Foundries that cast aluminium wheels in gravity dies still fill many dies by hand ladle. The work is hot, the dose varies, and one person is tied to each pair of casting machines. They need a floor-standing pouring robot that takes metal from a holding furnace and pours it, in even doses and without spilling, into two casting machines standing around it.

It works three shifts in air of up to 50 °C, among dust and splashes, with metal at about 720 °C. The works supply 400 V three-phase and a concrete floor. Emergency stops follow EN 60204-1, category 1. Neither a power cut nor a broken drive part may let the load fall.

We expect to sell 12 a year. The maker is a general machine builder with machining, fabrication, painting and assembly of its own. Foundries, forges, moulders, sheet-metal shops, hardeners, platers and drive suppliers are within reach.

| Target or limit | Value |
|---|---|
| Metal per pour | 30 kg aluminium |
| Dose repeatability | ±2% |
| Pours | one every 2 minutes |
| Pouring point, from robot's centre | up to 2.6 m |
| Die's pouring cup, above floor | up to 1,200 mm |
| Furnace well, centre from robot's centre | 2.2 m |
| Well opening, radially × across | 800 × 700 mm |
| Furnace rim, above floor | 1,000 mm |
| Melt surface, above floor | 500 to 800 mm |
| Furnace and machines spread over | 250° |
| Headroom | 3.3 m |
| Room behind, from robot's centre | 1.7 m |
| Mass, for the hall crane | 2,000 kg at most |
| Drop after a drive part breaks | 150 mm at most |
| Selling price with controller | €95,000 |

# The design

## What the furnace and dies ask

Thirty kilograms of melt at 2.4 kg/l is 12.5 litres. With the ladle, its holder and what hangs them, I reckon 75 kg at the end of the reach. The ladle must enter a well whose melt can lie 500 mm below the rim, then pour 2.6 m out and 1.2 m up. Nothing that dislikes heat should hang over the bath.

## Getting 75 kg out to 2.6 m

| Choice | Taken | Alternative, and why it loses |
|---|---|---|
| Layout | Turntable, column, lifting carriage, sliding arm | Bought six-axis foundry arm: takes too much of €95,000, and its wrist drives work over the melt. Gantry: a 5.2 m span with legs in the aisles |
| Last stretch | Leg that swings 45° | Sliding only: with the same 800 mm stroke and the ladle tipped 80°, the lip reaches 2.56 m, short of 2.6 m |
| Ladle support | One leg beside it | Fork: 700 mm wide, which fills the well |
| Reach drive | Fixed roller chain used as a rack | Toothed rack: needs a stiff, machined beam 1.5 m long |
| Carriage and yokes | Thick plate and tube | Iron castings: patterns spread over 12 machines a year |

The arm is two 50 mm guide bars 320 mm apart, joined by yokes, with an 80 × 8 tube running forward to the head. Leg, ladle and metal bend the tube at the front yoke by 736 N × 1.54 m = 1,130 Nm, or 38 MPa; the head and the tube's own weight add about a third.

The leg is 781 mm between axes. In the dip the melt lies about 925 mm below the leg's pivot, so the head's underside stays about 360 mm above the rim at the lowest melt.

## Five axes, with every motor away from the bath

| Axis | Needed | Available |
|---|---|---|
| Slew | 1,050 kg·m² × 0.41 rad/s² = 430 Nm | 1,000 Nm rated; gearbox 260 Nm × 6 = 1,560 Nm |
| Lift | 405 kg = 4.0 kN, plus 1.4 kN friction | 9 kN rated |
| Reach | 235 kg × 1.2 m/s² = 0.3 kN, plus rolling friction | 2.4 Nm × 40 / 0.068 m = 1.4 kN before losses; 1.3 kN rated |
| Swing | 75 kg at 0.45 m = 330 Nm | 700 Nm rated |
| Tilt | 42 kg at 0.21 m = 87 Nm | 90 Nm rated; worm set 110 Nm |

**Slew.** A four-point ring with 108 inner teeth meets an 18-tooth pinion. With the 70:1 gearbox that makes 420:1. An eccentric spigot sets the backlash.

**Lift.** A 50 × 10 ball screw is driven by a 2:1 belt. A belt can break, so the screw carries its own brake and encoder. If that differs from the motor's by 2 mm, the brake drops. Its 32 Nm holds a load torque of 4,000 N × 0.01 m / 2π = 6.4 Nm. The front sleeve's bushes are 730 mm apart, so the overhang of about 3.4 kNm puts 4.7 kN on each.

**Reach.** At full reach the four arm bushes carry about 11 kN between them. Plain bronze at a friction of 0.15 would ask 1.7 kN, more than the drive's 1.3 kN. Ball bushings go in instead. A front one sees about 3.5 kN against 7 kN static.

**Swing.** A 10 kN screw jack behind the rear yoke pushes a rod through the upper guide bar, and a link turns the lever on the leg. The peak of 1,200 Nm at the shortest lever, 143 mm, is 8.4 kN.

**Tilt.** A shaft inside the arm tube drives a 30:1 worm in the head. A duplex chain on equal 13-tooth sprockets then runs down the leg, so the ladle stays level while the leg swings. At the 200 Nm peak the chain pulls 200 / 0.0265 m = 7.5 kN. That peak is above the worm set's 110 Nm, so its maker must allow it, or the limit must come down.

## The same dose every time

Two probe rods touch the melt and stop the lift. The ladle fills through a slot in its back, comes up tipped back 24°, and the surplus runs out. Chain wear would shift that angle, so after each pour the holder is tipped against a stop on the leg and the tilt is zeroed. The probes slide 20 mm up or down to set the dipping depth.

## What twelve a year allows

No piece gets a mould or pattern. Plates are cut, folded and welded, and most fits are machined afterwards, because welding moves them.

| Pieces | Material | Process and what it asks |
|---|---|---|
| Base, table, column | S235 | Laser- or flame-cut, folded, welded; ring seat and top plate machined after welding |
| Carriage, yokes, head box, leg head, lever | S355 | Mostly flame-cut plate and thick tube; bores reachable in line |
| Hood, door | DC01 | Laser-cut, folded |
| Guide bars, lift bars, push rod | Hardened shaft steel | Sawn, tapped, ground, chromed |
| Caps, screw housings, chain anchors | C45 | Turned |
| Pinion | 16MnCr5 | Hobbed, case-hardened |
| Head shaft, lever pin | 42CrMo4 | Turned from tempered bar |
| Leg tube; its bosses | S235; S355 | Sawn; turned; silicone paint |
| Ladle shaft, holder, probe rods | Stainless 304 | Turned; cut and folded; sawn |
| Chain pad; chain shoe | Acetal; phosphor bronze | Milled |

Bought: five servos with brakes and absolute encoders, gearboxes, worm set, slewing ring, ball screw, bearings, chains, cable carriers, buffers, switches and the ceramic ladle.

## Fifteen cables through a turning joint

Three sockets of different sizes take power, encoders and signals, so no plug fits another's place. The cables lie in a slack spiral in the base, which winds with the slew, and rise on its axis. An upright energy chain follows the lift and a level one the reach. Only two glass-braided cores go forward to the probes, through the lower guide bar, a conduit and a fire sleeve.

## Building and servicing it

The ring goes on the base, then the table and the column. The carriage slides into the column's window, and lift bars and ball screw drop through the top plate. The front bar's foot is fixed. The other ends are set to the carriage in oversize holes, then tightened. Guide bars enter from behind, tube and front yoke from the front. Head, leg, ladle, probes and door follow.

The ladle comes off with four M12 bolts and, once the probes' lid is open, each rod with one screw. The lift belt slips off over the brake while the brake holds the carriage.

## Check against the brief

| Target | Verdict |
|---|---|
| 30 kg | Met by the drives; tilt has the least reserve: 87 of 90 Nm before friction, if a ladle tipped 68° were still full. In fact it pours from about 15°, where the full ladle asks about 51 Nm |
| ±2% dose | To be tested |
| Pour every 2 minutes | To be tested; two slews of 250° take about 20 s, as the last 18° of each are at creep speed |
| 2.6 m out, cup at 1,200 mm | Met: tipped 80° at full swing, the lip reaches 2.93 m at 1,350 mm height |
| Well at 2.2 m | Met: ladle axis from 1.75 to 2.55 m without swing |
| Well 800 × 700 mm | Met: about 650 × 526 mm enters it, with the ladle tipped back |
| Rim 1,000 mm | Met at creep speed: tipped back, the ladle's underside rises to 1,110 mm in all. Not shown at full speed, which ends at about 1,020 mm: the arm's sag must still be taken off |
| Melt 500 to 800 mm | Met: about 215 to 1,305 mm |
| 250° | Met: 300°, with only creep speed toward the stop in the last 43° at each end |
| Headroom 3.3 m | Met: 2.92 m |
| 1.7 m behind | Met: 1.49 m, arm fully in |
| 2,000 kg | Met: about 1,570 kg, estimated |
| 150 mm drop | To be tested; about 80 mm estimated for a broken belt, 141 mm for a broken swing link |
| No fall in a power cut | To be tested; all five motors have brakes |
| No fall after a drive part breaks | Missed in the swing: if a part from jack to lever breaks, the leg swings free with the full ladle. Missed in the tilt too, if the leg's chain or another part from worm to lower sprocket breaks |
| Category 1 stop without spilling | To be tested; ramp set at 1.2 m/s² |
| Three shifts, 50 °C, dust and splashes | Not shown; the life of bearings, chains and the arm's welds must be worked out, and the drives' ratings at 50 °C asked for |
| €95,000 | Not costed, which must be done before release; plate in place of castings, catalogue drives and no special tooling serve it |

I accept these weak spots, except the ball screw, the swing link and the leg's chain:
- The ball screw stands in the open window with wipers but no bellows. Against dust and splashes it must get bellows or another cover.
- If the swing link breaks, nothing else holds the leg. From full swing the ladle then sinks 781 mm × (1 − cos 35°) = 141 mm and may spill. Before release the leg must get a second hold that carries it alone when any part from jack to lever breaks; the model that follows doesn't have it. It must follow the swing, grip at any angle and bear the 330 Nm of the full ladle plus the jolt of the catch. Still to be worked out are its kind and its place, as head and leg stand only 2 mm apart and the bath lies below, and what sets it off, as the swing motor's encoder doesn't see the leg.
- If the leg's chain or another part from worm to lower sprocket breaks, nothing else holds the ladle's tilt. The melt's centre lies 77 mm behind the shaft and 194 mm below it, so a level ladle swings back past 22° and may spill. Its shaft needs a second hold as well, which isn't in the model yet.
- The leg's foot may reach about 280 °C over the bath, to be measured. Its chain therefore runs in graphite, which has to be renewed.
- Ladle shaft and holder are reamed together for their dowels, so they are replaced as a pair.
- Aligning the lift is skilled handwork on every machine.

design.py (build123d, millimetres) builds the pieces and their assembly, and ends with product, the parts list, where each made piece names the folder of its shop programs. Part 1 of 6:

FILE: design.py
"""Foundry ladling robot: slewing column, lifting carriage, sliding arm, swinging leg and tilting ladle."""

import math

from build123d import *


X, Y, Z, O = Vector(1, 0, 0), Vector(0, 1, 0), Vector(0, 0, 1), Vector(0, 0, 0)

# ---------------------------------------------------------------- fits and fasteners
LEAD = 0.8  # lead-in chamfer
EDGE_BREAK = 0.3  # on cut edges that a hand meets, before painting
RUN = 0.05  # running and sliding fits: taken off the shaft
TIGHT = 0.04  # bushes in their seats
GRIP = 1.5  # polyurethane rings on their bars, and the rubber seal in its opening
END_FLOAT = 2  # at the far end of a long tube
FLOAT = 3  # room to grow, at the feet of the lift's screw and bars
SET_HOLE, WASHER_T = 10.5, 1.6  # round an M8 screw and under its washer, where a piece is set in line before it is tightened
PIN_DOWEL = (6, 20)  # ISO 2338
SEAT = 0.012  # k5 under a bearing's inner ring
PITCH = {3: 0.5, 4: 0.7, 5: 0.8, 6: 1, 8: 1.25, 10: 1.5, 12: 1.75, 16: 2, 20: 2.5}
CLEAR = {3: 3.4, 4: 4.5, 5: 5.5, 6: 6.6, 8: 9, 10: 11, 12: 13.5, 16: 17.5, 20: 22}
HEAD = {3: 5.5, 4: 7, 5: 8.5, 6: 10, 8: 13, 10: 16, 12: 18, 16: 24}
COUNTERBORE = {5: 10, 6: 11, 8: 15, 10: 18, 16: 26}
KEYS = {16: (5, 5, 2.3), 20: (6, 6, 2.8), 22: (6, 6, 2.8), 25: (8, 7, 3.3), 28: (8, 7, 3.3), 30: (8, 7, 3.3), 32: (10, 8, 3.3)}  # DIN 6885: width, height, depth in the hub
SWITCH_D, SWITCH_L, SWITCH_GAP = 12, 55, 2  # inductive switch M12 x 1
GLAND_D = 16  # M16 x 1.5 conduit thread, EN 60423
POWER, ENCODER, TRUNK, LEAD_D, CORE = 10, 7, 8, 5, 3  # cables

# ---------------------------------------------------------------- base
BASE_FLATS, BASE_CORNER, BASE_H = 985, 562, 290  # a square with its corners cut off
BASE_WALL, BASE_BEND, DECK_T, DECK_HOLE = 12, 24, 25, 500
WALL_H = BASE_H - DECK_T
SEAM_ANGLE, SOCKET_ANGLE = 120, 30
FOOT_ANGLES = (75, 165, 255, 345)
FOOT_W, FOOT_OUT, FOOT_T, ANCHOR_OUT, ANCHOR_GAP = 200, 85, 40, 45, 110
RIB_T, RIB_IN = 12, 290
SOCKET_X, SOCKET_Z, SOCKET_PITCH = 150, 135, 62
# Han 16 B, 10 B and 6 B bulkhead housings, so that no plug fits another's socket: the cut-out and the screws, along and across
SOCKET_SIZES, SOCKET_ACROSS = [(86, 103), (65, 83), (52, 70)], (35, 32)
SOCKET_PLATE, SOCKET_WINDOW, SOCKET_PLATE_HOLES = (220, 170, 4), (176, 124), (198, 148)
HATCH_X, HATCH, HATCH_WINDOW, HATCH_HOLES = -112, (284, 214, 4), (240, 170), (262, 192)  # to the slew switches and, as the table turns, all its bolts
EARTH = Vector(SOCKET_X, BASE_FLATS / 2, 28)  # for the works' bonding lead
LOOP_RS, LOOP_TURN, LOOP_END, LOOP_Z = (130, 260), 450, -45, 38  # the harness's slack: a spiral that winds and unwinds with the slew
LOOP_TRAY, LOOP_ARM, LOOP_LUG, CLAMP_L = (650, 3), 40, (110, 12), 30

# ---------------------------------------------------------------- slew
MODULE, RING_TEETH, PINION_TEETH, BACKLASH = 5, 108, 18, 0.2  # all of the backlash comes off the pinion
ECCENTRIC, MESH_SET = 1.5, 15  # the gearbox's spigot lies so far beside its shaft; turned so many degrees either way in its slots, it sets the backlash by 0.3
RING_OD, RING_RACE, RING_H, RING_STEP, RING_BALL = 740, 650, 47, 8, 20
RING_PCDS, RING_BOLTS, RING_SINK = (600, 700), 24, 17
SEAT_ID, SEAT_H, ACCESS_D = 560, 73, 30
RING_Z = BASE_H + SEAT_H
PINION_ANGLE, PINION_W, PINION_BORE = 225, 48, 32
PINION_R = MODULE * (RING_TEETH - PINION_TEETH) / 2
SLEW_RANGE, DOG_R, DOG_ANGLE, DOG_HALF, DOG_BAR, DOG_GAP, STOP_H = 150, 395, 210, 7, 40, 5, 75
STOP_ANGLE, BUFFER_D, BUFFER_H, BUFFER_Z = 152, 63, 63, 42
SLEW_LEADS = (2, 45)  # degrees before its buffer at which the dog reaches an end switch and a slow-down switch; the spill-free ramp from full speed takes 40

# ---------------------------------------------------------------- turntable and column
DRUM_D, DRUM_H, SKIRT_T, TABLE_TOP, TABLE_T, TABLE_SEAT = 890, 155, 6, 455, 40, 3
TABLE_Z = TABLE_TOP - TABLE_T
HARNESS_D, TRIM, TRIM_LIP = 76, 3, 5  # cable way on the slew axis, and the rubber trim of the others
HARNESS = (LEAD_D, LEAD_D, LEAD_D, ENCODER, POWER, POWER, POWER, ENCODER, ENCODER, POWER, ENCODER, POWER, ENCODER, TRUNK, ENCODER)  # nine round five round one
PLUG_HOLE, PLUG_ANGLES = 50, (-7.5, 67.5)  # as the table turns, these two pass over all the bolts of the toothed race
NIPPLES = [Y * RING_PCDS[1] / 2, Y * MODULE * RING_TEETH / 2]  # over the outer race's grease way, and over the teeth
PLATE_T, PLATE_HALF, PLATE_FRONT, PLATE_REAR = 25, 262, -350, 205
COLUMN_Z = TABLE_TOP + PLATE_T
COLUMN_TOP = 2700
COLUMN_H = COLUMN_TOP - COLUMN_Z
COLUMN_Y, COLUMN_DEPTH, COLUMN_T, COLUMN_BEND = -100, 480, 8, 10
WINDOW_LEFT, WINDOW_RIGHT, COLUMN_RIGHT, CABINET_DEPTH = -45, 205, 255, 190
COLUMN_REAR = COLUMN_Y + COLUMN_DEPTH / 2
COLUMN_BOLTS = [(-100, 175), (0, 175), (100, 175), (200, 175), (-90, -295), (-200, -295), (-90, 95), (-200, 95), (0, -205), (0, -100), (205, -50), (100, 0)]
COLUMN_DOWELS, DOWEL_D = [(40, -155), (150, 175)], 12
SILL_H, SILL_DEPTH = 75, 100
WEB_HOLE_Z, WEB_HOLE_D, OUTLET_Z, OUTLET = 595, 100, 1670, (124, 70, 15)  # cable ways
POST_BAR, POST_PROUD = 25, 2
DOOR_X = WINDOW_LEFT - CABINET_DEPTH - POST_BAR
DOOR_T, DOOR_DEPTH, DOOR_FRONT, DOOR_REAR, DOOR_GAP, DOOR_SWING = 3, 22, -330, 134, 3, 100
LATCH_Y, LATCH_Z, LATCH_D, LATCH_CAM, HANDLE_L = -259, 1826, 22, 69, 60
HINGE_OUT, HINGE_L, HINGE_ZS = 8, 50, (800, 1590, 2380)
CATCH_L, CATCH_W, CATCH_T, CATCH_Z = 70, 25, 12, 2600  # the door's stop
TOP_RIM, HOOD_H, HOOD_T, HOOD_SCREW_Y = 5, 220, 2, 170
FACING = 2  # milled off the top plate and the ball nut's seat after welding, square to the lift
TOP_T = PLATE_T - FACING
LIFTING_EYES = [(30, -290), (30, 90)]  # threads for two DIN 580 eye bolts M20, under the hood
ROOF_Z = COLUMN_TOP + TOP_T

# ---------------------------------------------------------------- lift
LIFT_X, LIFT_HALF, LIFT_BAR = 140, 190, 70  # the rear bar
LIFT_DOWN, LIFT_UP = 40, 1050  # on the lower buffer the level ladle is 67 above the floor
LIFT_LEAD = 90  # the switches trip so far before the buffers; from full speed downward the lift stands in 70, response included
LIFT_PLAY = 0.15  # off the bars: 0.1 of it is left once they are chromed and the bushes pressed in
# The front bar's foot is fixed. Its cap, both ends of the rear bar and both bearings of the screw are set to the carriage, at the top and the bottom of its travel.
BAR_CAP_D, BAR_CAP_T, BAR_CAP_PCD, BAR_SOCKET, SET_ROOM = 108, 20, 90, 8, 3
BAR_FOOT, BAR_FOOT_HOLES = (126, 96, 20), (96, 66)
SCREW_Y, SCREW_D, SCREW_LEAD = -50, 50, 10
NUT_D, NUT_L, NUT_FLANGE, NUT_FLANGE_T, NUT_PCD, NUT_ANGLES = 75, 130, 110, 16, 93, (-45, -15, 15, 45)  # DIN 69051 ball nut, hole pattern 2
HOUSING_D, HOUSING_DROP, HOUSING_FLANGE, HOUSING_T, HOUSING_PCD, HOUSING_LIP, RETAINER_T = 125, 60, 164, 12, 145, 12, 8
RETAINER_SCREW = 6  # two hold housing and retainer together on the screw until it hangs in the column
STEP_D, STEP_H, STEP_T, STEP_PCD, STEP_FLOOR = 120, 32, 12, 100, 12  # the screw's foot bearing
CIRCLIP = (28.6, 38, 1.5)  # DIN 471 for a 30 shaft: groove, outside, thickness
BELT_PITCH, PULLEY_TEETH, PULLEY_W, BELT_W, BELT_CENTRES, PULLEY_UP = 8, (32, 64), 40, 30, 285, 28  # HTD 960-8M-30
MOTOR_PLATE, MOTOR_PLATE_HOLES, MOTOR_OPENING = (226, 290, 20), (190, 256), (170, 224)
PILLARS = [(-108, 38), (-150, 0), (-108, -38)]  # from the screw: all stand between the belt's strands
PILLAR_D, PILLAR_H, BRAKE_PLATE_T, BRAKE_RIM, BRAKE_D, BRAKE_H, BRAKE_PCD = 20, 80, 10, 3, 150, 55, 132
SENSOR_D, SENSOR_H, SENSOR_BORE, SENSOR_FLAT, SENSOR_PCD = 58, 32, 12, 5, 72  # the screw's hollow-shaft encoder, on the brake's back
SENSOR_COLLAR, SENSOR_FOOT, SENSOR_OUTLET = (26, 10), (84, 16, 1), (0, 45, 18)
BRAKE_LEAD, BRAKE_LEAD_D = (-145, 50), 16  # the way up for the leads of brake and encoder
LIFT_BUFFER_D, LIFT_BUFFER_H, LIFT_SWITCH_Y, STOP_SLEEVE = 100, 48, 108, (90, 9)

# ---------------------------------------------------------------- carriage
ARM_X, ARM_Z, BAR_GAP, UPPER_BAR, CHAIN_DROP = 30, 1220, 320, 125, 92
CARRIAGE = Vector(LIFT_X, COLUMN_Y, ARM_Z + UPPER_BAR - BAR_GAP / 2)
ARM_DX, TUBE_DZ = ARM_X - LIFT_X, ARM_Z - CARRIAGE.Z
CHAIN_DZ = TUBE_DZ - CHAIN_DROP
SLEEVE_FLATS, SLEEVE_CORE, SLEEVE_HALF = 124, 76, 405
SHORT_HALF = 225  # rear sleeve
BOSS_FLATS, BOSS_CORE, BOSS_FRONT, BOSS_REAR = 110, 54, -397, 272
WALL_IN, REAR_WALL_IN, WALL_EDGE, BAR_WAY, CHAIN_WAY = 202, 162, -175, 62, (28, 46, 10.5)
TUBE_WAY, TUBE_WAY_DX = 94, ARM_DX - 3  # off centre, to pass the cam rail
FIN_T, FIN_OUT, FIN_KNEE, FIN_TIP = 20, -105, 310, 395
BRIDGE_T, BRIDGE_HALF, BRIDGE_KNEE, BEAM_X, BEAM_T, BEAM_H, BEAM_TOP = 80, 58, -20, 30, 30, 100, -110
NUT_FACE = NUT_FLANGE + 3  # the faced band across the bridge
LIFT_BUSH, ARM_BUSH = (85, 80), (75, 100)  # outside, length; the arm's are ball bushings to ISO 10285
LIFT_CAP, ARM_CAP = (124, 12, 104), (108, 8, 92)  # outside, thickness, screw circle
LIFT_WIPER, ARM_WIPER = (80, 7), (60, 5)
PAD_L, PAD_W, PAD_Y, PAD_SCREWS = 80, 24, -304, 50
LUG_X, LUG_REAR, LUG_ZS, LUG_W, LUG_H = -155, 298, (-82, -38), 40, 80  # for the box

# ---------------------------------------------------------------- reach
REACH_IN, REACH_OUT = 80, 720
REACH_LEAD = 140  # the switches trip so far before the buffers; the spill-free ramp from full speed takes 130, response included
REACH_PITCH, REACH_ROLLER, REACH_PLATE, REACH_LINKS, REACH_PIN = 15.875, 10.16, 14.7, 93, 5.08  # ISO 606 10B-2
REACH_ROWS, REACH_WIDE = (3.45, 13.1, 16.5), 36  # faces of its plates from the middle; over its pins
PIN_CLIP = (4, 9, 0.7)  # DIN 6799: groove, outside, thickness
PIN_HOLE, CHAIN_SPACER = 5.1, (5.3, 15, 2)  # for the chain's end pins; DIN 7349 washers hold it in the middle of its anchors
REACH_TEETH, REACH_TOOTH, REACH_DRIVE_Y = 27, 4.5, 48
REACH_R = REACH_TEETH * REACH_PITCH / math.tau
TOOTH_RELIEF = (2, 8)  # ISO 606: off each side of a tooth at its tip, and how far down it runs
REACH_HUB, REACH_WAIST, TOOTH_PLAY = (50, -21, 18), 120, 0.35  # the hub: across, and its two ends
ANGLE_LONG, ANGLE_SHORT, ANGLE_T, ANGLE_L, SHELF_Z = 200, 100, 12, 110, -88  # EN 10056 angle
ANGLE_X = BEAM_X - ANGLE_T
ANGLE_BOLTS = [(REACH_DRIVE_Y + y, z) for y in (-35, 35) for z in (-130, -170)]
SHOE_L, SHOE_W, SHOE_H, SHOE_SCREWS, SHOE_RAIL, SLIDE_GAP = 80, 35, 50, 50, (9.3, 3), 0.3  # the rails leave the chain half the side play that the teeth have
RAIL_LEAD = (1.5, 12)  # the taper of the rails' ends: off each side, and its length
FRONT_YOKE, REAR_YOKE, YOKE_T, YOKE_FLOOR = -595, 955, 75, 15
YOKE_W, YOKE_TOP, YOKE_BOTTOM, YOKE_CROWN, YOKE_SHOULDER, YOKE_R = 108, 171, -239, 88, 80, 30
YOKE_RIM, YOKE_POCKET, YOKE_WEB = 9, 10, 10
BAR_ZS = (UPPER_BAR, UPPER_BAR - BAR_GAP)
BAR_D, BAR_BORE, BAR_PCD = 50, 26, 38
BAR_L = REAR_YOKE - FRONT_YOKE + 2 * (YOKE_T - YOKE_FLOOR)
END_CAP_D, END_CAP_T, END_CAP_SINK, COLLAR_D = 68, 12, 6.5, 60
TUBE_D, TUBE_WALL, TUBE_SOCKET, WELD_GAP = 80, 8, 50, 0.4
RAIL_TO, RAIL_H, RAIL_T = 950, 30, 4
ANCHOR_D, ANCHOR_L, ANCHOR_NOSE, ANCHOR_NOSE_D, CHAIN_START = 24, 160, 7, 22, -555
FINE = 1.5  # pitch of the M24 and M16 fine threads
JACK_BOLTS, GEARBOX_BOLTS, GEARBOX_PILOT, YOKE_SINK = (66, 32), (78, 86), 56, 20

# ---------------------------------------------------------------- box, tray and cable carriers
BOX_LEFT, BOX_RIGHT, BOX_LIP, BOX_REAR, BOX_BOTTOM, BOX_TOP = -262, -40, 150, 398, 1012, 1245
BOX_T, BOX_PLATE_T, BOX_END_T, BOX_LID_T, BOX_RIM, BOX_TAB = 3, 10, 6, 2, 22, 3
BOX_FRONT = COLUMN_Y + LUG_REAR
BOX_IN = BOX_FRONT + BOX_PLATE_T
# The first switch loses the rail on the way in. The rear yoke covers the second on the way out, and the third before it leaves the second
REACH_SWITCH_YS = (216, REAR_YOKE - REACH_OUT + REACH_LEAD, REAR_YOKE - REACH_OUT + REACH_LEAD / 2)
RAIL_FROM = REACH_SWITCH_YS[0] - REACH_IN + REACH_LEAD
LID_HOLE, LID_HOLE_D = (68, 56), 30
LANES = {-50: POWER, -34: ENCODER, -18: POWER, -2: ENCODER, 16: TRUNK, 34: POWER, 50: ENCODER}  # the cables across the energy chain
BAND_LANES = (-22.5, -13.5, -4.5, 4.5, 11.5, 17.5, 23.5)  # up the level band: the motors' four cables lowest, the swing switches', the probes' on top
TRAY_Z, TRAY_W, TRAY_H, TRAY_T, TRAY_END = 1082, 50, 80, 3, 750
BAND_ROOM = 3  # over the band's ends, for the tube's tolerance and its seam, which lies on top
BAND_Z = TRAY_Z - BAND_ROOM / 2
STAY_W, STAY_H, STAY_END = 40, 30, 660
# cable carriers: pitch, thickness, width, length of a slat, and the links before, in and after the bend
CARRIER, BAND = (47, 45, 140, 27, (2, 6, 12)), (66, 38, TRAY_H - 2 * TRAY_T - BAND_ROOM, 54, (6, 8, 1))
CARRIER_SIDE, CARRIER_SLAT, CARRIER_PIN, CARRIER_BEND, CARRIER_PLAY = 8, 3, 16, 30, 3
CARRIER_X, CARRIER_OFF, CARRIER_RISE, CARRIER_TAIL, CARRIER_BOLT, CARRIER_FOOT, CARRIER_FOOT_T = -155, 27, 54, 57, 41, 24, 4
BAND_OUT, BAND_IN, BAND_SOCKET_L, BAND_SCREWS, BAND_NOSE = 22, 40, 95, (12, 28), 1.5
BAND_X = ARM_X + YOKE_W / 2 + TRAY_W / 2
bend_radius = lambda size: size[0] / 2 / math.sin(math.pi / 2 / size[4][1])
TRAY_X = BAND_X - 2 * bend_radius(BAND)
CARRIER_START = Vector(CARRIER_X, COLUMN_REAR + CARRIER_OFF, BOX_TOP + CARRIER_RISE + CARRIER[0] * (CARRIER[4][2] - CARRIER[4][0]))
CARRIER_DROP = Vector(CARRIER_X, CARRIER_START.Y + 2 * bend_radius(CARRIER), 0)
BAND_SOCKET_Y = TRAY_END + BAND[0] * (BAND[4][0] - BAND[4][2]) - BAND_SOCKET_L
BOARD, BOARD_HOLES, BOARD_T, STANDOFF_H = (120, 80), (110, 70), 1.6, 8
BOARD_PLUGS = {"trunk": (12, 30), "reach 1": (-2, -30), "reach 3": (16, -30), "reach 2": (34, -30), "swing 1": (-38, -30), "swing 2": (-20, -30), "probes": (-50, -5)}

# ---------------------------------------------------------------- drives: flange, length, spigot, bolt circle, bolt, shaft, shaft length
SERVO_SMALL = (90, 250, 80, 100, 6, 16, 40)
SERVO_SLEW = (130, 230, 110, 145, 8, 22, 55)
SERVO_LIFT = (155, 280, 130, 165, 10, 32, 58)
SERVO_FLANGE_T, PLUG_D, PLUG_BACK, PLUG_L = 14, 22, 45, 60
# planetary gearboxes: body, length, spigot, bolt circle, shaft, shoulder, shaft end
SLEW_GEARBOX, SLEW_FLANGE = (120, 190, 110, 152, PINION_BORE, 45, 92), (172, 15)
REACH_GEARBOX = (80, 135, 54, 70, 20, 24, 60)
SLEW_RATIO, REACH_RATIO, JACK_RATIO, JACK_LEAD, HYPOID_RATIO, WORM_RATIO = 70, 40, 5, 5, 15, 30
DRIVE_Y, MOTOR_FACE, JACK_OFFSET, HYPOID_OFFSET = 150, -80, 35, -25
JACK_NECK, JACK_BARREL, JACK_TAIL, JACK_SWITCHES, SPINDLE_D, SPINDLE_L = 92, (140, 45, 150), 380, (218, 348), 25, 235
JACK_COVER = (14, 112)  # the barrel's end cover: thickness, screw circle
SPINDLE_FLATS = (22, 10)  # behind the spindle's nose, for a spanner: across, long

# ---------------------------------------------------------------- head, leg and links
HEAD_DROP = 40
WORM_CENTRES, WORM_D, WHEEL_D, WHEEL_W = 50, 25, 82, 24  # module 2.5
WORM_NECK, WORM_BACKING = 19, (17, 24, 1.5)  # ahead of the thread the worm is at its root diameter, to pass the wheel's throat of 80; a DIN 988 ring backs the bearing there
WORM_RISE = WORM_CENTRES - HEAD_DROP  # of the drive shaft over the tube's axis
PIVOT = Vector(0, -1765, ARM_Z - HEAD_DROP)
LEAN, SWING_BACK, SWING_OUT, TILT_BACK, TILT_POUR = 5, 15, 30, 60, 110
HEAD_REAR, HEAD_FRONT, HEAD_TOP, HEAD_BOTTOM, HEAD_FACE, HEAD_CROWN, HEAD_BLEND, HEAD_STOCK = 100, -60, 84, -64, 54, 24, 10.5, 2
HEAD_ROOM, HEAD_SEAL, SEAL_W, WORM_HALF, WORM_SEAL, HUB_ROOM, FILLER = 88, 52, 7, 36, 30, 44, (30, 16, 30)  # the filler: across, high, along the arm
FLANGE_D, FLANGE_T, FLANGE_PCD, FLANGE_COLLAR, FLANGE_L, FLANGE_SOCKET, FLANGE_PILOT, FLANGE_DOWEL = 116, 14, 101, 86, 30, 20, 70, 60
TUBE_FROM, TUBE_TO = PIVOT.Y + HEAD_REAR + FLANGE_L - FLANGE_SOCKET, REAR_YOKE + TUBE_SOCKET - END_FLOAT
SIDE_COVER, WORM_COVER, LEG_COVER = (116, 8, 102), (66, 6, 54), (114, 9, 98)  # outside, thickness, screw circle
SIDE_RING, WORM_RING, RING_SQUEEZE, RING_DEPTH, PRELOAD_SHIM = (83, 3), (36, 2.5), 0.2, 5, 0.5  # O-rings: bore, cord
BEARINGS = {"7208": (40, 80, 18), "6006": (30, 55, 13), "7203": (17, 40, 12), "32007": (35, 62, 18), "32006": (30, 55, 17), "32005": (25, 47, 15)}
LEG_X, LEG_HEAD_FACES = -71, (-111, -26)
LEG_HEAD_HALF, LEG_HEAD_TOP, LEG_HEAD_BOTTOM, LEG_ROOM = 64, 66, -58, 80
CHAIN_SLOT, CHAIN_SLOT_X, CHAIN_SLOT_DEPTH = (42, 76, 8.5), LEG_X - 2, 47  # the upper sprocket comes up through it with the chain
LEVER_R, LEVER_ANGLE, LEVER_BOSS, LEVER_T, LEVER_ROOT, LEVER_RIM, LEVER_RECESS, LEVER_BORE = 180, 28.5, 35, 50, (-4, -61), 7, 16, 16
LEVER_PIN = Vector(0, -LEVER_R * math.sin(math.radians(LEVER_ANGLE)), LEVER_R * math.cos(math.radians(LEVER_ANGLE)))
POT_D, POT_H, POT_X, POT_Y, HEEL_D, HEEL_L = 50, 100, LEG_X - 12, 36, 46, 24
POT_THREAD, POT_AIRWAY, FELT_L = 36, 5, 40
SHAFT_STEPS = {"outer": -108, "sprocket": -93, "inner": -53, "spacer": -35, "cone": -16, "collar": 2, "wheel": 15, "far": 52, "end": 69}  # where each begins
LEG_PITCH, LEG_ROLLER, LEG_PLATE, LEG_TEETH, LEG_ROWS, SPROCKET_BORE = 12.7, 8.51, 11.8, 13, (3.1, 10.85, 14), 28  # ISO 606 08B-2
LEG_LINKS, LEG_TOE = 136, 50
LEG_L = round((LEG_LINKS - LEG_TEETH) / 2 * LEG_PITCH)
LEG_W, LEG_D, LEG_WALL, LEG_FLANGE_T, LEG_FLANGE_W, SHIM_T, LEG_BOLTS = 80, 60, 4, 12, 80, 4, (44, 104)
LEG_TOP = LEG_HEAD_BOTTOM - SHIM_T - LEG_FLANGE_T
# A bowed spring blade pushes the chain's slack front strand aside with 44 N, which keeps 380 N in it and takes up 1 mm of heat or wear either way
BLADE_T, BLADE_W, BLADE_BEND, BLADE_CROWN, BLADE_FREE = 1.2, 30, 5, 150, 8  # unloaded, each half stands so many degrees steeper
BLADE_DROP, BLADE_HALF, BLADE_FOOT, BLADE_PUSH = 215, 130, 12, 18  # its crown under the pivot, half its span, what lies on the wall below, and how far it pushes the strand
BLADE_SEAT = (67, 5, 5)  # the pocket in the leg's flange in which its ears hang: long, wide, deep
OILER_D, OILER_L, OILER_TAP, OILER_Y = 8, 8, 11, 6  # DIN 906 plugs M8 x 1 over and under the sprockets, where the only links that flex are sprayed with graphite
DATUM_T, DATUM_RS, DATUM_FOOT = 15, (47, 65), (32, 5)  # the tilt's stop: thickness, the radii of its nose, and its foot's ends behind the boss's face
TOE_BOSS, INNER_BOSS, OUTER_BOSS, CAP_T, CAP_H = 62, (35, 45, 48), (25, 32, 19), 4, 14  # shaft, bush, length
INNER_FLANGE, OUTER_FLANGE, HOT_RUN = (55, 5, 50), (38, 4, 30), 0.2  # ISO 4379 bushes: flange, its thickness, length
LADLE_FLANGE, LADLE_FLANGE_X, LADLE_PCD, LADLE_PILOT = 80, 32, 56, 30
HOLDER_WASHER, LADLE_WASHER = (10.7, 16.6, 2.2), (13, 19.5, 2)  # wedge-lock pairs, DIN 25201-4
HOLDER_T, HOLDER_BEND, HOLDER_R, HOLDER_YS, HOLDER_END = 10, 15, 45, (-112, 10), 390
PIN_D, EYE_BUSH, ROD_D, ROD_L, LINK_D, LINK_L, LINK_IN = 20, 23, 22, 1830, 30, 1008, 24
CLEVIS_BAR, CLEVIS_L, CLEVIS_SLOT, PUSH_EYE_L, PUSH_EYE_W, PUSH_EYE_FOOT, ROD_EYE_D, ROD_EYE_W, ROD_EYE_L = 44, 66, 25, 48, 22, 21, 48, 36, 59
DRIVE_TUBE, HUB_D, HUB_L, HUB_SPIGOT, HUB_PIN = (30, 3), 34, 50, 30, 6
HUB_GUIDE, HUB_LEAD = 35, 1.5  # flange and yoke hold the hubs on their axis while the worm and the gearbox are pushed in
HUB_FRONT, HUB_REAR = PIVOT.Y + 62, REAR_YOKE + YOKE_T - 8

LADLE_X, LADLE_WALL, LADLE_LIP, LADLE_RIM, LADLE_KNEE, LADLE_CREST, LADLE_BACK = 220, 8, (-235, -48), 55, 15, (245, 262), (385, 192)
# level sections: height, front, rear, half width, widest place
LADLE_ROWS = [(-295, 20, 150, 70, 85), (-283, -40, 190, 128, 86), (-250, -94, 222, 158, 90), (-190, -145, 246, 173, 94), (-115, -197, 272, 176, 99), (-30, -258, 303, 176, 106), (55, -325, 333, 173, 114), (160, -410, 354, 168, 124), (280, -505, 352, 162, 132)]
LADLE_SLOT, LADLE_FIN = (120, -40, 5), (120, 320, -70)
LADLE_MELT, LADLE_DOSE = (77, -194), 24  # the centre of 30 kg of melt; tilted back so far, the slot lets all beyond 12.5 litres run out
BLOCK_OUT, BLOCK_YS, BLOCK_ZS, LADLE_BOLTS = 163, (-110, -30), (27, 65), (296, -92, -48)

# ---------------------------------------------------------------- probes and conduit
BRACKET_X, BRACKET_T, BRACKET_W, BRACKET_TOP, BRACKET_KNEE, BRACKET_BOLTS = -12, 25, 20, -19, -365, (-30, -52)
PADDLE_YS, PADDLE_ZS, PADDLE_T, BRACKET_FOOT = (177, 240), (-387, -600), 5, (-472, -555)
PADDLE_CLAMPS, PROBE_SET = (-484, -504), 20  # the probes are set so far up or down, to the depth at which the ladle doses
PROBE_Y, PROBE_TOP, PROBE_BLOCK, PROBE_GAP, PROBE_BOLTS = 225, -407, (50, 54, 165), 26, (-55, -140)
PROBE_D, PROBE_L, INSULATOR_D, INSULATOR_HEAD, PROBE_ROOM, PROBE_LID_T, PROBE_LID_SCREWS, TAG_T = 10, 485, 16, 5, (30, 46, 30), 6, 40, 0.8
CONDUIT_D, CONDUIT_WALL, CONDUIT_R, CONDUIT_ANGLE, CONDUIT_DROP, CONDUIT_IN, CONDUIT_FIRST = 16, 1.5, 40, 60, 72, 10, 48
HANGER_Y, HANGER_W, HANGER_L, HANGER_TAB, HANGER_SCREW, HANGER_SOCKET = -1490, 28, 28, 50, 40, 22
HOSE_NUT, HOSE_IN = 20, 12
M12_MOUTH, M12_NOSE, M12_PLUG = 12, 8, (15, 42)  # IEC 61076-2-101 socket in the rear cable cap, and its plug
HOSE_D, HOSE_BORE, HOSE_R, HOSE_OUT, HOSE_BELLY, HOSE_RISE = 18, 12, 70, 95, (-12, -1600, 990), 60


# ================================================================ features
def seat(point, way=Z, across=None):
    """The frame at a point with its z along way."""
    across = across or (Y if abs(Vector(way).X) > 0.9 else X if abs(Vector(way).X) < 1e-6 else Z)
    return Location(Plane(Vector(point), x_dir=across, z_dir=way))


def polar(r, angle, z=0):
    return Vector(r * math.cos(math.radians(angle)), r * math.sin(math.radians(angle)), z)


def spread(centre, way, offsets):
    """Points about a centre, in the plane square to way."""
    u, v = (Y, Z) if abs(way.X) > 0.9 else (X, Z) if abs(way.Y) > 0.9 else (X, Y)
    return [Vector(centre) + u * a + v * b for a, b in offsets]


def circle(centre, way, pcd, count, start=45):
    return spread(centre, way, [tuple(polar(pcd / 2, start + 360 * k / count))[:2] for k in range(count)])


def corners(centre, way, wide, high):
    return spread(centre, way, [(a * wide / 2, b * high / 2) for a in (-1, 1) for b in (-1, 1)])


def shifted(points, by):
    return [Vector(p) + by for p in points]


def block(xs, ys, zs, mode=Mode.ADD):
    with Locations((sum(xs) / 2, sum(ys) / 2, sum(zs) / 2)):
        Box(abs(xs[1] - xs[0]), abs(ys[1] - ys[0]), abs(zs[1] - zs[0]), mode=mode)


def studs(points, way, d, length, mode=Mode.ADD):
    """Cylinders that stand on the points and rise along way."""
    with Locations(*[seat(p, way) for p in points]):
        Cylinder(d / 2, length, align=(Align.CENTER, Align.CENTER, Align.MIN), mode=mode)


def holes(points, way, d, depth):
    """Holes into a face that looks along way."""
    studs(points, -way, d, depth, Mode.SUBTRACT)


def sunk(points, way, *steps):
    """Stepped holes: (diameter, depth) from the mouth inward."""
    section = Face(Wire.make_polygon([O, *[(d / 2, 0, depth) for d, depth in steps], Z * steps[-1][1]]))
    with Locations(*[seat(p, -way) for p in points]):
        add(Solid.revolve(section, 360, Axis.Z), mode=Mode.SUBTRACT)


def bores(points, way, d, depth):
    """Fitting holes, with a lead-in."""
    sunk(points, way, (d + 2 * LEAD, 0), (d, LEAD), (d, depth))


def tap_drill(d, pitch):
    return round(d - pitch + 0.01, 1)


def taps(points, way, d, depth, pitch=None):
    """Blind threads, and the tap drill's way beyond them."""
    pitch = pitch or PITCH[d]
    sunk(points, way, (d, 0), (d, depth), (tap_drill(d, pitch), depth), (tap_drill(d, pitch), depth + 3 * pitch))


def counterbores(points, way, d, depth, sink):
    sunk(points, way, (COUNTERBORE[d], 0), (COUNTERBORE[d], sink), (CLEAR[d], sink), (CLEAR[d], depth))


def countersinks(points, way, d, depth):
    sunk(points, way, (2.24 * d, 0), (CLEAR[d], (2.24 * d - CLEAR[d]) / 2), (CLEAR[d], depth))


def outline(points, radius=0):
    """A polygon; a third number rounds that corner, radius all the others."""
    with BuildSketch() as sketch:
        area = sum(a[0] * b[1] - a[1] * b[0] for a, b in zip(points, points[1:] + points[:1]))
        Polygon(*[p[:2] for p in (points if area > 0 else points[::-1])], align=None)
        for p in points:
            if r := p[2] if len(p) > 2 else radius:
                fillet(sketch.vertices().sort_by_distance((*p[:2], 0))[0], r)
    return sketch.sketch


def rounded(wide, high, radius, at=(0, 0)):
    with BuildSketch() as sketch:
        with Locations(at):
            RectangleRounded(wide, high, radius) if radius else Rectangle(wide, high)
    return sketch.sketch


def disc(d, at=(0, 0)):
    with BuildSketch() as sketch:
        with Locations(at):
            Circle(d / 2)
    return sketch.sketch


def prism(sketch, axis, start, end, mode=Mode.ADD):
    """Extrudes a sketch along X (drawn in y, z), Y (in x, z) or Z (in x, y)."""
    plane = Plane.YZ if axis is X else Plane.XZ if axis is Y else Plane.XY
    extrude(Pos(axis * start) * (plane * sketch), amount=abs(end - start), dir=axis * math.copysign(1, end - start), mode=mode)


def turned(outside, inside=(), start=0, lead=LEAD, at=Location(), mode=Mode.ADD):
    """Revolves steps (diameter, where it ends) about z, with every outer corner chamfered."""
    def stairs(steps):
        levels = [start] + [z for _, z in steps]
        return [(d / 2, z) for (d, _), a, b in zip(steps, levels, levels[1:]) for z in (a, b)]

    path, points = stairs(outside) + stairs(inside or [(0, outside[-1][1])])[::-1], []
    for a, p, b in zip(path[-1:] + path, path, path[1:] + path[:1]):
        a, p, b = Vector(a), Vector(p), Vector(b)
        size = min(lead, 0.4 * (p - a).length, 0.4 * (b - p).length)
        broken = size > 0.1 and p.X > 0 and (p - a).cross(b - p).Z > 0
        points += [p + (q - p).normalized() * size for q in (a, b)] if broken else [p]
    revolve(at * (Plane.XZ * outline([(p.X, p.Y) for p in points])), Axis(at), mode=mode)


def rims(part, *ways):
    """The outlines of the outermost faces that look along the ways."""
    return [edge for way in ways for face in part.faces().filter_by(Plane(O, z_dir=way)).group_by(Axis(O, way))[-1] for edge in face.outer_wire().edges()]


def key(d, start, end, at=Location()):
    """The key that comes in a bought shaft along z."""
    wide, _, deep = KEYS[d]
    extrude(at * Pos(Z * start) * rounded(4 + deep - 0.3, wide, 0, (d / 2 + (deep - 4.3) / 2, 0)), amount=end - start)


def keyway(d, start, end, at=Location()):
    wide, _, deep = KEYS[d]
    extrude(at * Pos(Z * start) * rounded(d / 2 + deep, wide, 0, (d / 4 + deep / 2, 0)), amount=end - start, mode=Mode.SUBTRACT)


def keyseat(d, middle, length):
    wide, high, deep = KEYS[d]
    prism(rounded(wide, length, wide / 2 - 0.001, (0, middle)), X, d / 2 + deep - 0.3 - high, d, Mode.SUBTRACT)


def hexagon(flats):
    with BuildSketch() as sketch:
        RegularPolygon(flats / 2, 6, major_radius=False)
    return sketch.sketch


def channel(wide, deep, t, bend):
    """A bent U: its back lies on the first axis, its legs rise along the second."""
    half = wide / 2
    return outline([(-half, deep), (-half, 0, bend + t), (half, 0, bend + t), (half, deep), (half - t, deep), (half - t, t, bend), (t - half, t, bend), (t - half, deep)])


def pan(long, wide, deep, t):
    """A sheet with four edges folded up along z; the long ones reach into the corners."""
    edge = 2 * t
    prism(channel(wide, deep, t, t), X, edge - long / 2, long / 2 - edge)
    prism(channel(long, deep, t, t), Y, edge - wide / 2, wide / 2 - edge)
    for side in (-1, 1):
        block((t - long / 2, long / 2 - t), (side * wide / 2, side * (wide / 2 - t)), (edge + t, deep))


def hollow_section(wide, high, wall, length):
    """A length of rectangular tube along z."""
    prism(rounded(wide, high, 2 * wall), Z, 0, length)
    prism(rounded(wide - 2 * wall, high - 2 * wall, wall), Z, 0, length, Mode.SUBTRACT)


def bounded(runs):
    """The face inside runs of points: two give a line, three an arc, more a curve."""
    edges = [Edge.make_line(*run) if len(run) == 2 else Edge.make_three_point_arc(*run) if len(run) == 3 else Edge.make_spline(run) for run in runs]
    face = Face(Wire.combine(edges, 1e-5)[0])
    return Sketch([face if face.normal_at().Z > 0 else -face])


def wrapped(wheels):
    """The outline round wheels (centre, radius), counter-clockwise; one with a negative radius presses it in from outside."""
    wheels = [(Vector(centre), r) for centre, r in wheels]
    pairs = list(zip(wheels, wheels[1:] + wheels[:1]))
    sides = [math.degrees(math.atan2((b - a).Y, (b - a).X) + math.asin((ra - rb) / (b - a).length)) - 90 for (a, ra), (b, rb) in pairs]
    runs = [[a + polar(ra, side), b + polar(rb, side)] for ((a, ra), (b, rb)), side in zip(pairs, sides)]
    for (centre, r), start, end in zip(wheels, sides[-1:] + sides, sides):
        runs.append([centre + polar(r, start + k * ((end - start) % 360 - 360 * (r < 0))) for k in (0, 0.5, 1)])
    return bounded(runs)


def toothed(flank, teeth):
    """A wheel's outline from one flank: runs of (radius, half angle) from the root to the tip."""
    (root, foot), (tip, land) = flank[0][0], flank[-1][-1]
    runs = [[(r, side * a) for r, a in run] for run in flank for side in (-1, 1)]
    runs += [[(tip, a) for a in (-land, 0, land)], [(root, a) for a in (foot, 180 / teeth, 360 / teeth - foot)]]
    return bounded([[polar(r, 360 * k / teeth + a) for r, a in run] for k in range(teeth) for run in runs])


def involute(teeth, r, thinner):
    """Half the angle of a 20 degree tooth at radius r."""
    pitch = MODULE * teeth / 2
    base, inv = pitch * math.cos(math.radians(20)), lambda a: math.tan(a) - a
    return r, math.degrees((MODULE * math.pi / 2 - thinner) / 2 / pitch + inv(math.radians(20)) - inv(math.acos(min(base / r, 1))))


def sprocket(r, teeth, roller, high, rows):
    """Two rows of teeth whose flanks roll on a straight run of chain."""
    pocket, half = roller / 2 + 0.25, 180 / teeth
    bed = [Vector(r - pocket * math.cos(t), pocket * math.sin(t)) for t in (0.2, 0.85, 1.5)]
    bed = [(p.length, half - math.degrees(math.atan2(p.Y, p.X))) for p in bed]
    flank = [bed[-1]] + [(r + h, half - math.degrees(pocket / r + math.tan(a) - a)) for h in (high / 2, high) for a in [math.acos(r / (r + h))]]
    for side in (-1, 1):
        prism(toothed([bed, flank], teeth), Z, side * (rows[0] + TOOTH_PLAY), side * (rows[1] - TOOTH_PLAY))


# ================================================================ base
def base_outline(inset=0):
    flat = BASE_FLATS / 2 - inset
    near = (BASE_CORNER - inset) * math.sqrt(2) - flat
    return outline([(k * x, k * y) for k in (1, -1) for x, y in ((flat, near), (near, flat), (-near, flat), (-flat, near))], BASE_BEND + BASE_WALL - inset)


def make_base_wall():
    with BuildPart() as wall:
        prism(base_outline(), Z, 0, WALL_H)
        prism(base_outline(BASE_WALL), Z, 0, WALL_H, Mode.SUBTRACT)
        split(bisect_by=Plane.XZ, keep=Keep.BOTTOM)
    return wall.part


def make_socket_wall():
    with BuildPart() as wall:
        add(make_base_wall())
        for x, window, screws in ((SOCKET_X, SOCKET_WINDOW, SOCKET_PLATE_HOLES), (HATCH_X, HATCH_WINDOW, HATCH_HOLES)):
            prism(rounded(*window, 10, (x, SOCKET_Z)), Y, 0, BASE_FLATS, Mode.SUBTRACT)
            holes(corners((x, BASE_FLATS / 2, SOCKET_Z), Y, *screws), Y, 6, BASE_WALL)
        holes([EARTH], Y, 8, BASE_WALL)
    return wall.part


SOCKETS = [X * k * SOCKET_PITCH for k in (-1, 0, 1)]
SOCKET_HOLES = [q for p, (_, along) in zip(SOCKETS, SOCKET_SIZES) for q in corners(p, Z, SOCKET_ACROSS[1], along)]
SLEW_SWITCHES = [polar(DOG_R, DOG_ANGLE + side * (STOP_ANGLE + DOG_HALF - lead)) for lead in SLEW_LEADS for side in (-1, 1)]
ring_bolts = lambda pcd, z: circle((0, 0, z), Z, pcd, RING_BOLTS, 180 / RING_BOLTS)


def make_socket_plate():
    wide, high, t = SOCKET_PLATE
    with BuildPart() as plate:
        prism(rounded(wide, high, 8), Z, 0, t)
        for p, (cut, _) in zip(SOCKETS, SOCKET_SIZES):
            prism(rounded(SOCKET_ACROSS[0], cut, 3, (p.X, 0)), Z, 0, t, Mode.SUBTRACT)
        holes(SOCKET_HOLES, -Z, 4, t)
        holes(corners(O, Z, *SOCKET_PLATE_HOLES), -Z, CLEAR[6], t)
    return plate.part


def make_hatch():
    wide, high, t = HATCH
    with BuildPart() as hatch:
        prism(rounded(wide, high, 8), Z, 0, t)
        holes(corners(O, Z, *HATCH_HOLES), -Z, CLEAR[6], t)
    return hatch.part


def make_loop_tray():
    """The harness's slack lies on it; its arms reach the base's corners."""
    d, t = LOOP_TRAY
    span = 2 * (BASE_CORNER - BASE_WALL)
    with BuildPart() as tray:
        prism(disc(d) + rounded(span, LOOP_ARM, 0) + rounded(LOOP_ARM, span, 0), Z, 0, t)
    return tray.part


def make_loop_lug():
    """About the harness's axis; x is up."""
    wide, t = LOOP_LUG
    half = wide / 2
    with BuildPart() as lug:
        prism(outline([(-half, -half), (half, -half, 20), (half, half, 20), (-half, half)]), Z, -t, 0)
        holes([O], Z, HARNESS_D, t)
    return lug.part


def loop_frames(count=24):
    """Along the harness, from the table down to the lug; z looks back toward the table."""
    (inner, outer), start = LOOP_RS, LOOP_END - LOOP_TURN
    fall = [Z * TABLE_Z, Z * 300, polar(25, start - 70, 180), polar(85, start - 40, 80)]
    spiral = [polar(inner + (outer - inner) * a / LOOP_TURN, start + a, LOOP_Z) for a in range(0, LOOP_TURN, 45)]
    path = Edge.make_spline(fall + spiral + [polar(outer, LOOP_END, LOOP_TRAY[1] + LOOP_LUG[0] / 2)], tangents=[-Z, polar(1, LOOP_END + 90)])
    frames, across = [], X
    for k in range(count + 1):
        way = -(path % (k / count))
        across = (across - way * across.dot(way)).normalized()
        frames.append(seat(path @ (k / count), way, across))
    return frames


def make_deck():
    with BuildPart() as deck:
        prism(Rot(Z=SEAM_ANGLE) * base_outline(), Z, 0, DECK_T)
        holes([Z * DECK_T], Z, DECK_HOLE, DECK_T)
        holes(ring_bolts(RING_PCDS[1], DECK_T), Z, ACCESS_D, DECK_T)  # the way to the table's bolts
        holes(shifted(SLEW_SWITCHES, Z * DECK_T), Z, SWITCH_D, DECK_T)
        chamfer(rims(deck, Z), EDGE_BREAK)
    return deck.part


def make_base_rib():
    out = BASE_CORNER - BASE_WALL
    with BuildPart() as rib:
        prism(outline([(RIB_IN, WALL_H), (RIB_IN, WALL_H - 50), (out - 60, 10), (out, 10), (out, WALL_H - 20), (out - 20, WALL_H)]), Z, 0, RIB_T)
    return rib.part


ANCHORS = [Vector(ANCHOR_OUT, side * ANCHOR_GAP / 2, FOOT_T) for side in (-1, 1)]


def make_foot():
    with BuildPart() as foot:
        prism(outline([(0, -FOOT_W / 2), (FOOT_OUT, -FOOT_W / 2, 20), (FOOT_OUT, FOOT_W / 2, 20), (0, FOOT_W / 2)]), Z, 0, FOOT_T)
        holes(ANCHORS, Z, CLEAR[20], FOOT_T)
    return foot.part


def make_ring_seat():
    with BuildPart() as ring:
        turned([(RING_RACE, SEAT_H)], [(SEAT_ID, SEAT_H)], lead=0)
        taps(ring_bolts(RING_PCDS[0], SEAT_H), Z, 16, 30)
    return ring.part


def make_stop_post():
    with BuildPart() as post:
        prism(rounded(DOG_BAR, DOG_BAR, 0), Z, 0, STOP_H)
        holes([(0, DOG_BAR / 2, BUFFER_Z)], Y, 10, DOG_BAR)
    return post.part


# ================================================================ turntable and column
PINION = polar(PINION_R, PINION_ANGLE)
SLEW_SPIGOT = PINION + polar(ECCENTRIC, PINION_ANGLE + 90)
SCREW = Vector(LIFT_X, COLUMN_Y + SCREW_Y, 0)
LIFT_MOTOR = SCREW - X * BELT_CENTRES
LIFT_BARS = [Vector(LIFT_X, COLUMN_Y + side * LIFT_HALF, 0) for side in (-1, 1)]
DOG_H = TABLE_Z - BASE_H - DOG_GAP
STEP_TOP = CARRIAGE.Z - SHORT_HALF - LIFT_CAP[1] - LIFT_DOWN - LIFT_BUFFER_H
CARRIAGE_HALF = BAR_GAP / 2 + BOSS_FLATS / 2
WALL_KNEE = ARM_DX - BOSS_FLATS / 2 * math.tan(math.pi / 8)
WALL_FLAT = CARRIAGE_HALF + WALL_EDGE - WALL_KNEE  # half the edge of the carriage's wall, which the lift's switches see
LIFT_SWITCH_ZS = [round(CARRIAGE.Z + end + way * (WALL_FLAT - LIFT_LEAD)) for end, way in ((-LIFT_DOWN, -1), (LIFT_UP, 1))]
INNER_BOLTS = [p for p in COLUMN_BOLTS if math.hypot(*p) < SEAT_ID / 2 - 40]  # their threads go through the table
PLUG_HOLES = [polar(RING_PCDS[0] / 2, a) for a in PLUG_ANGLES]
HARNESS_SPOTS = circle(O, Z, 56, 9, 0) + circle(O, Z, 24, 5, -72) + [O]
gearbox_bolts = lambda z: circle(SLEW_SPIGOT + Z * z, Z, SLEW_GEARBOX[3], 4, 0)
pillars = lambda centre: spread(centre, Z, PILLARS)

def table_blank():
    top = Z * TABLE_T
    with BuildPart() as table:
        turned([(DRUM_D - 2 * SKIRT_T - 0.2, TABLE_T)], [(HARNESS_D, TABLE_T)], lead=0)
        turned([(RING_OD + 0.2, TABLE_SEAT)], [(SEAT_ID - 40, TABLE_SEAT)], lead=0, mode=Mode.SUBTRACT)  # centres the outer race
        taps(ring_bolts(RING_PCDS[1], TABLE_SEAT), -Z, 16, 22)
        holes(shifted(PLUG_HOLES, top), Z, PLUG_HOLE, TABLE_T)
        taps([Vector(p) + top for p in COLUMN_BOLTS if p not in INNER_BOLTS], Z, 16, 24)
        holes(shifted(INNER_BOLTS, top), Z, 16, TABLE_T)
        bores(shifted(COLUMN_DOWELS, top), Z, DOWEL_D, 20)
        bores([SLEW_SPIGOT + top], Z, SLEW_GEARBOX[2], TABLE_T)
        taps(gearbox_bolts(TABLE_T), Z, 10, 18)
        sunk(shifted(NIPPLES, top), Z, (6, 0), (6, 10), (tap_drill(6, 1), 10), (tap_drill(6, 1), TABLE_T))
    return table.part


def make_table():
    with BuildPart() as table:
        add(table_blank())
        chamfer(rims(table, Z), EDGE_BREAK)
    return table.part


def make_skirt():
    with BuildPart() as skirt:
        turned([(DRUM_D, DRUM_H)], [(DRUM_D - 2 * SKIRT_T, DRUM_H)], lead=EDGE_BREAK)
    return skirt.part


def make_stop_dog():
    """Its ends lie square to its way round."""
    half = [(x, (DOG_R + x) * math.tan(math.radians(DOG_HALF))) for x in (-DOG_BAR / 2, DOG_BAR / 2)]
    with BuildPart() as dog:
        prism(outline(half + [(x, -y) for x, y in half[::-1]]), Z, 0, DOG_H)
    return dog.part


def make_pinion():
    pitch = MODULE * PINION_TEETH / 2
    root, tip, base = pitch - 1.25 * MODULE, pitch + MODULE, pitch * math.cos(math.radians(20))
    neck = involute(PINION_TEETH, base, BACKLASH)[1]
    fillet_run = [(root, 8.7), (root + 0.3, 7.3), (root + 1, 6.4), (root + 2, 5.9), (base, neck)]
    flank = [involute(PINION_TEETH, base + (tip - base) * k / 5, BACKLASH) for k in range(6)]
    with BuildPart() as pinion:
        prism(toothed([fillet_run, flank], PINION_TEETH), Z, 0, PINION_W)
        bores([Z * PINION_W], Z, PINION_BORE, PINION_W)
        keyway(PINION_BORE, 0, PINION_W)
    return pinion.part


def end_washer(d, t, screw):
    with BuildPart() as washer:
        turned([(d, t)], lead=0.5)
        countersinks([Z * t], Z, screw, t)
    return washer.part


def make_pinion_washer():
    return end_washer(50, 10, 12)


def make_foot_plate():
    top, edge = Z * PLATE_T, COLUMN_REAR + 10
    with BuildPart() as plate:
        prism(outline([(-PLATE_HALF, PLATE_FRONT), (PLATE_HALF, PLATE_FRONT), (PLATE_HALF, PLATE_REAR), (-130, PLATE_REAR), (-185, edge), (-PLATE_HALF, edge)], 6), Z, 0, PLATE_T)
        holes([top], Z, HARNESS_D, PLATE_T)
        holes([SLEW_SPIGOT + top], Z, SLEW_FLANGE[0] + 4, PLATE_T)
        holes(shifted(COLUMN_BOLTS, top), Z, CLEAR[16], PLATE_T)
        bores(shifted(COLUMN_DOWELS, top), Z, DOWEL_D, PLATE_T)
        holes(circle(SCREW + top, Z, STEP_PCD, 4), Z, 8, PLATE_T)
        chamfer(rims(plate, Z), EDGE_BREAK)
    return plate.part


def column_side_blank():
    """Its back lies on y = 0 and looks to -y."""
    with BuildPart() as side:
        prism(channel(COLUMN_DEPTH, COLUMN_RIGHT - WINDOW_RIGHT, COLUMN_T, COLUMN_BEND), Z, 0, COLUMN_H)
    return side.part


def make_column_side():
    with BuildPart() as side:
        add(column_side_blank())
        chamfer(side.edges().filter_by(Axis.Z).group_by(Axis.Y)[-1], EDGE_BREAK)
    return side.part


CABINET_SWITCHES = [Vector(LIFT_SWITCH_Y - COLUMN_Y, 0, z - COLUMN_Z) for z in LIFT_SWITCH_ZS]
CARRIER_BOLTS = [CARRIER_START + Vector(side * 45, -CARRIER_OFF, -CARRIER_BOLT) for side in (-1, 1)]


def make_cabinet():
    """Its back lies on y = 0; x runs from the column's front to its rear."""
    rear = COLUMN_DEPTH / 2
    with BuildPart() as cabinet:
        prism(channel(COLUMN_DEPTH, CABINET_DEPTH, COLUMN_T, COLUMN_BEND), Z, 0, COLUMN_H)
        holes([(-COLUMN_Y, 0, WEB_HOLE_Z - COLUMN_Z)], -Y, WEB_HOLE_D, COLUMN_T)
        holes(CABINET_SWITCHES, -Y, SWITCH_D, COLUMN_T)
        prism(rounded(*OUTLET, (WINDOW_LEFT - CARRIER_X, OUTLET_Z - COLUMN_Z)), X, rear - COLUMN_T, rear, Mode.SUBTRACT)
        holes([(rear, WINDOW_LEFT - p.X, p.Z - COLUMN_Z) for p in CARRIER_BOLTS], X, 6, COLUMN_T)
    return cabinet.part


def sill(depth):
    """About the lift bar's axis, with room round the bar from below."""
    outer = LIFT_HALF - COLUMN_DEPTH / 2
    block((WINDOW_LEFT - LIFT_X, WINDOW_RIGHT - LIFT_X), (outer, outer + SILL_DEPTH), (0, SILL_H))
    holes([O], -Z, LIFT_BAR + SET_ROOM, depth)


def make_sill():
    """Its socket is short, so that the bar finds its own line."""
    with BuildPart() as part:
        sill(SILL_H - BAR_FOOT[2])
        bores([Z * SILL_H], Z, LIFT_BAR, SILL_H)
        chamfer(rims(part, Z), EDGE_BREAK)
    return part.part


def make_rear_sill():
    with BuildPart() as part:
        sill(SILL_H)
        taps(corners(Z * SILL_H, Z, *BAR_FOOT_HOLES), Z, 8, 18)
        chamfer(rims(part, Z), EDGE_BREAK)
    return part.part


def make_door_post():
    with BuildPart() as post:
        prism(rounded(POST_BAR, POST_BAR, 0), Z, 0, COLUMN_H)
    return post.part


HOOD_SCREWS = [(Vector(side * PLATE_HALF, COLUMN_Y + y, TOP_T / 2), X * side) for side in (-1, 1) for y in (-HOOD_SCREW_Y, HOOD_SCREW_Y)]


def make_top_plate():
    """Its top is faced on the welded column, parallel to the foot."""
    top = Z * TOP_T
    with BuildPart() as plate:
        prism(rounded(2 * PLATE_HALF, COLUMN_DEPTH + 2 * TOP_RIM, 6, (0, COLUMN_Y)), Z, 0, TOP_T)
        prism(rounded(*MOTOR_OPENING, 15, tuple(LIFT_MOTOR)[:2]), Z, 0, TOP_T, Mode.SUBTRACT)
        holes(shifted(LIFT_BARS, top), Z, LIFT_BAR + SET_ROOM, TOP_T)
        holes([SCREW + top], Z, HOUSING_D + SET_ROOM, TOP_T)
        holes(shifted(LIFTING_EYES, top), Z, 20, TOP_T)
        holes([p for bar in LIFT_BARS for p in circle(bar + top, Z, BAR_CAP_PCD, 4)] + circle(SCREW + top, Z, HOUSING_PCD, 6, 0) + pillars(SCREW + top), Z, 8, TOP_T)
        holes(corners(LIFT_MOTOR + top, Z, *MOTOR_PLATE_HOLES), Z, 10, TOP_T)
        holes([Vector(BRAKE_LEAD) + top], Z, BRAKE_LEAD_D, TOP_T)
        for point, way in HOOD_SCREWS:
            taps([point], way, 6, 13)
    return plate.part


def hood_blank():
    """Drawn as it is folded, open side up."""
    with BuildPart() as hood:
        pan(2 * (PLATE_HALF + HOOD_T), COLUMN_DEPTH + 2 * (TOP_RIM + HOOD_T), HOOD_H, HOOD_T)
        for point, way in HOOD_SCREWS:
            holes([(point.X, point.Y - COLUMN_Y, HOOD_H - point.Z)], -way, CLEAR[6], HOOD_T)
    return hood.part


def make_hood():
    """Its rim and the open seams at its corners are broken."""
    with BuildPart() as hood:
        add(hood_blank())
        seams = hood.edges().filter_by(Axis.Z).filter_by(lambda edge: edge.length > HOOD_H / 2)
        chamfer(rims(hood, Z), EDGE_BREAK)
        for seam in seams:
            prism(outline([tuple(p)[:2] for p in circle(seam.center(), Z, 2 * EDGE_BREAK, 4, 0)]), Z, HOOD_H - seam.length, HOOD_H, Mode.SUBTRACT)
    return hood.part


DOOR = Vector(DOOR_X - DOOR_DEPTH, (DOOR_FRONT + DOOR_REAR) / 2, (COLUMN_Z + COLUMN_TOP) / 2)
DOOR_SIZE = (COLUMN_H - 2 * DOOR_GAP, DOOR_REAR - DOOR_FRONT)


def make_door():
    """x runs up the door, y toward its latch, z inward."""
    with BuildPart() as door:
        pan(*DOOR_SIZE, DOOR_DEPTH, DOOR_T)
        holes([(LATCH_Z - DOOR.Z, DOOR.Y - LATCH_Y, 0)], -Z, LATCH_D + 0.3, DOOR_T)
    return door.part
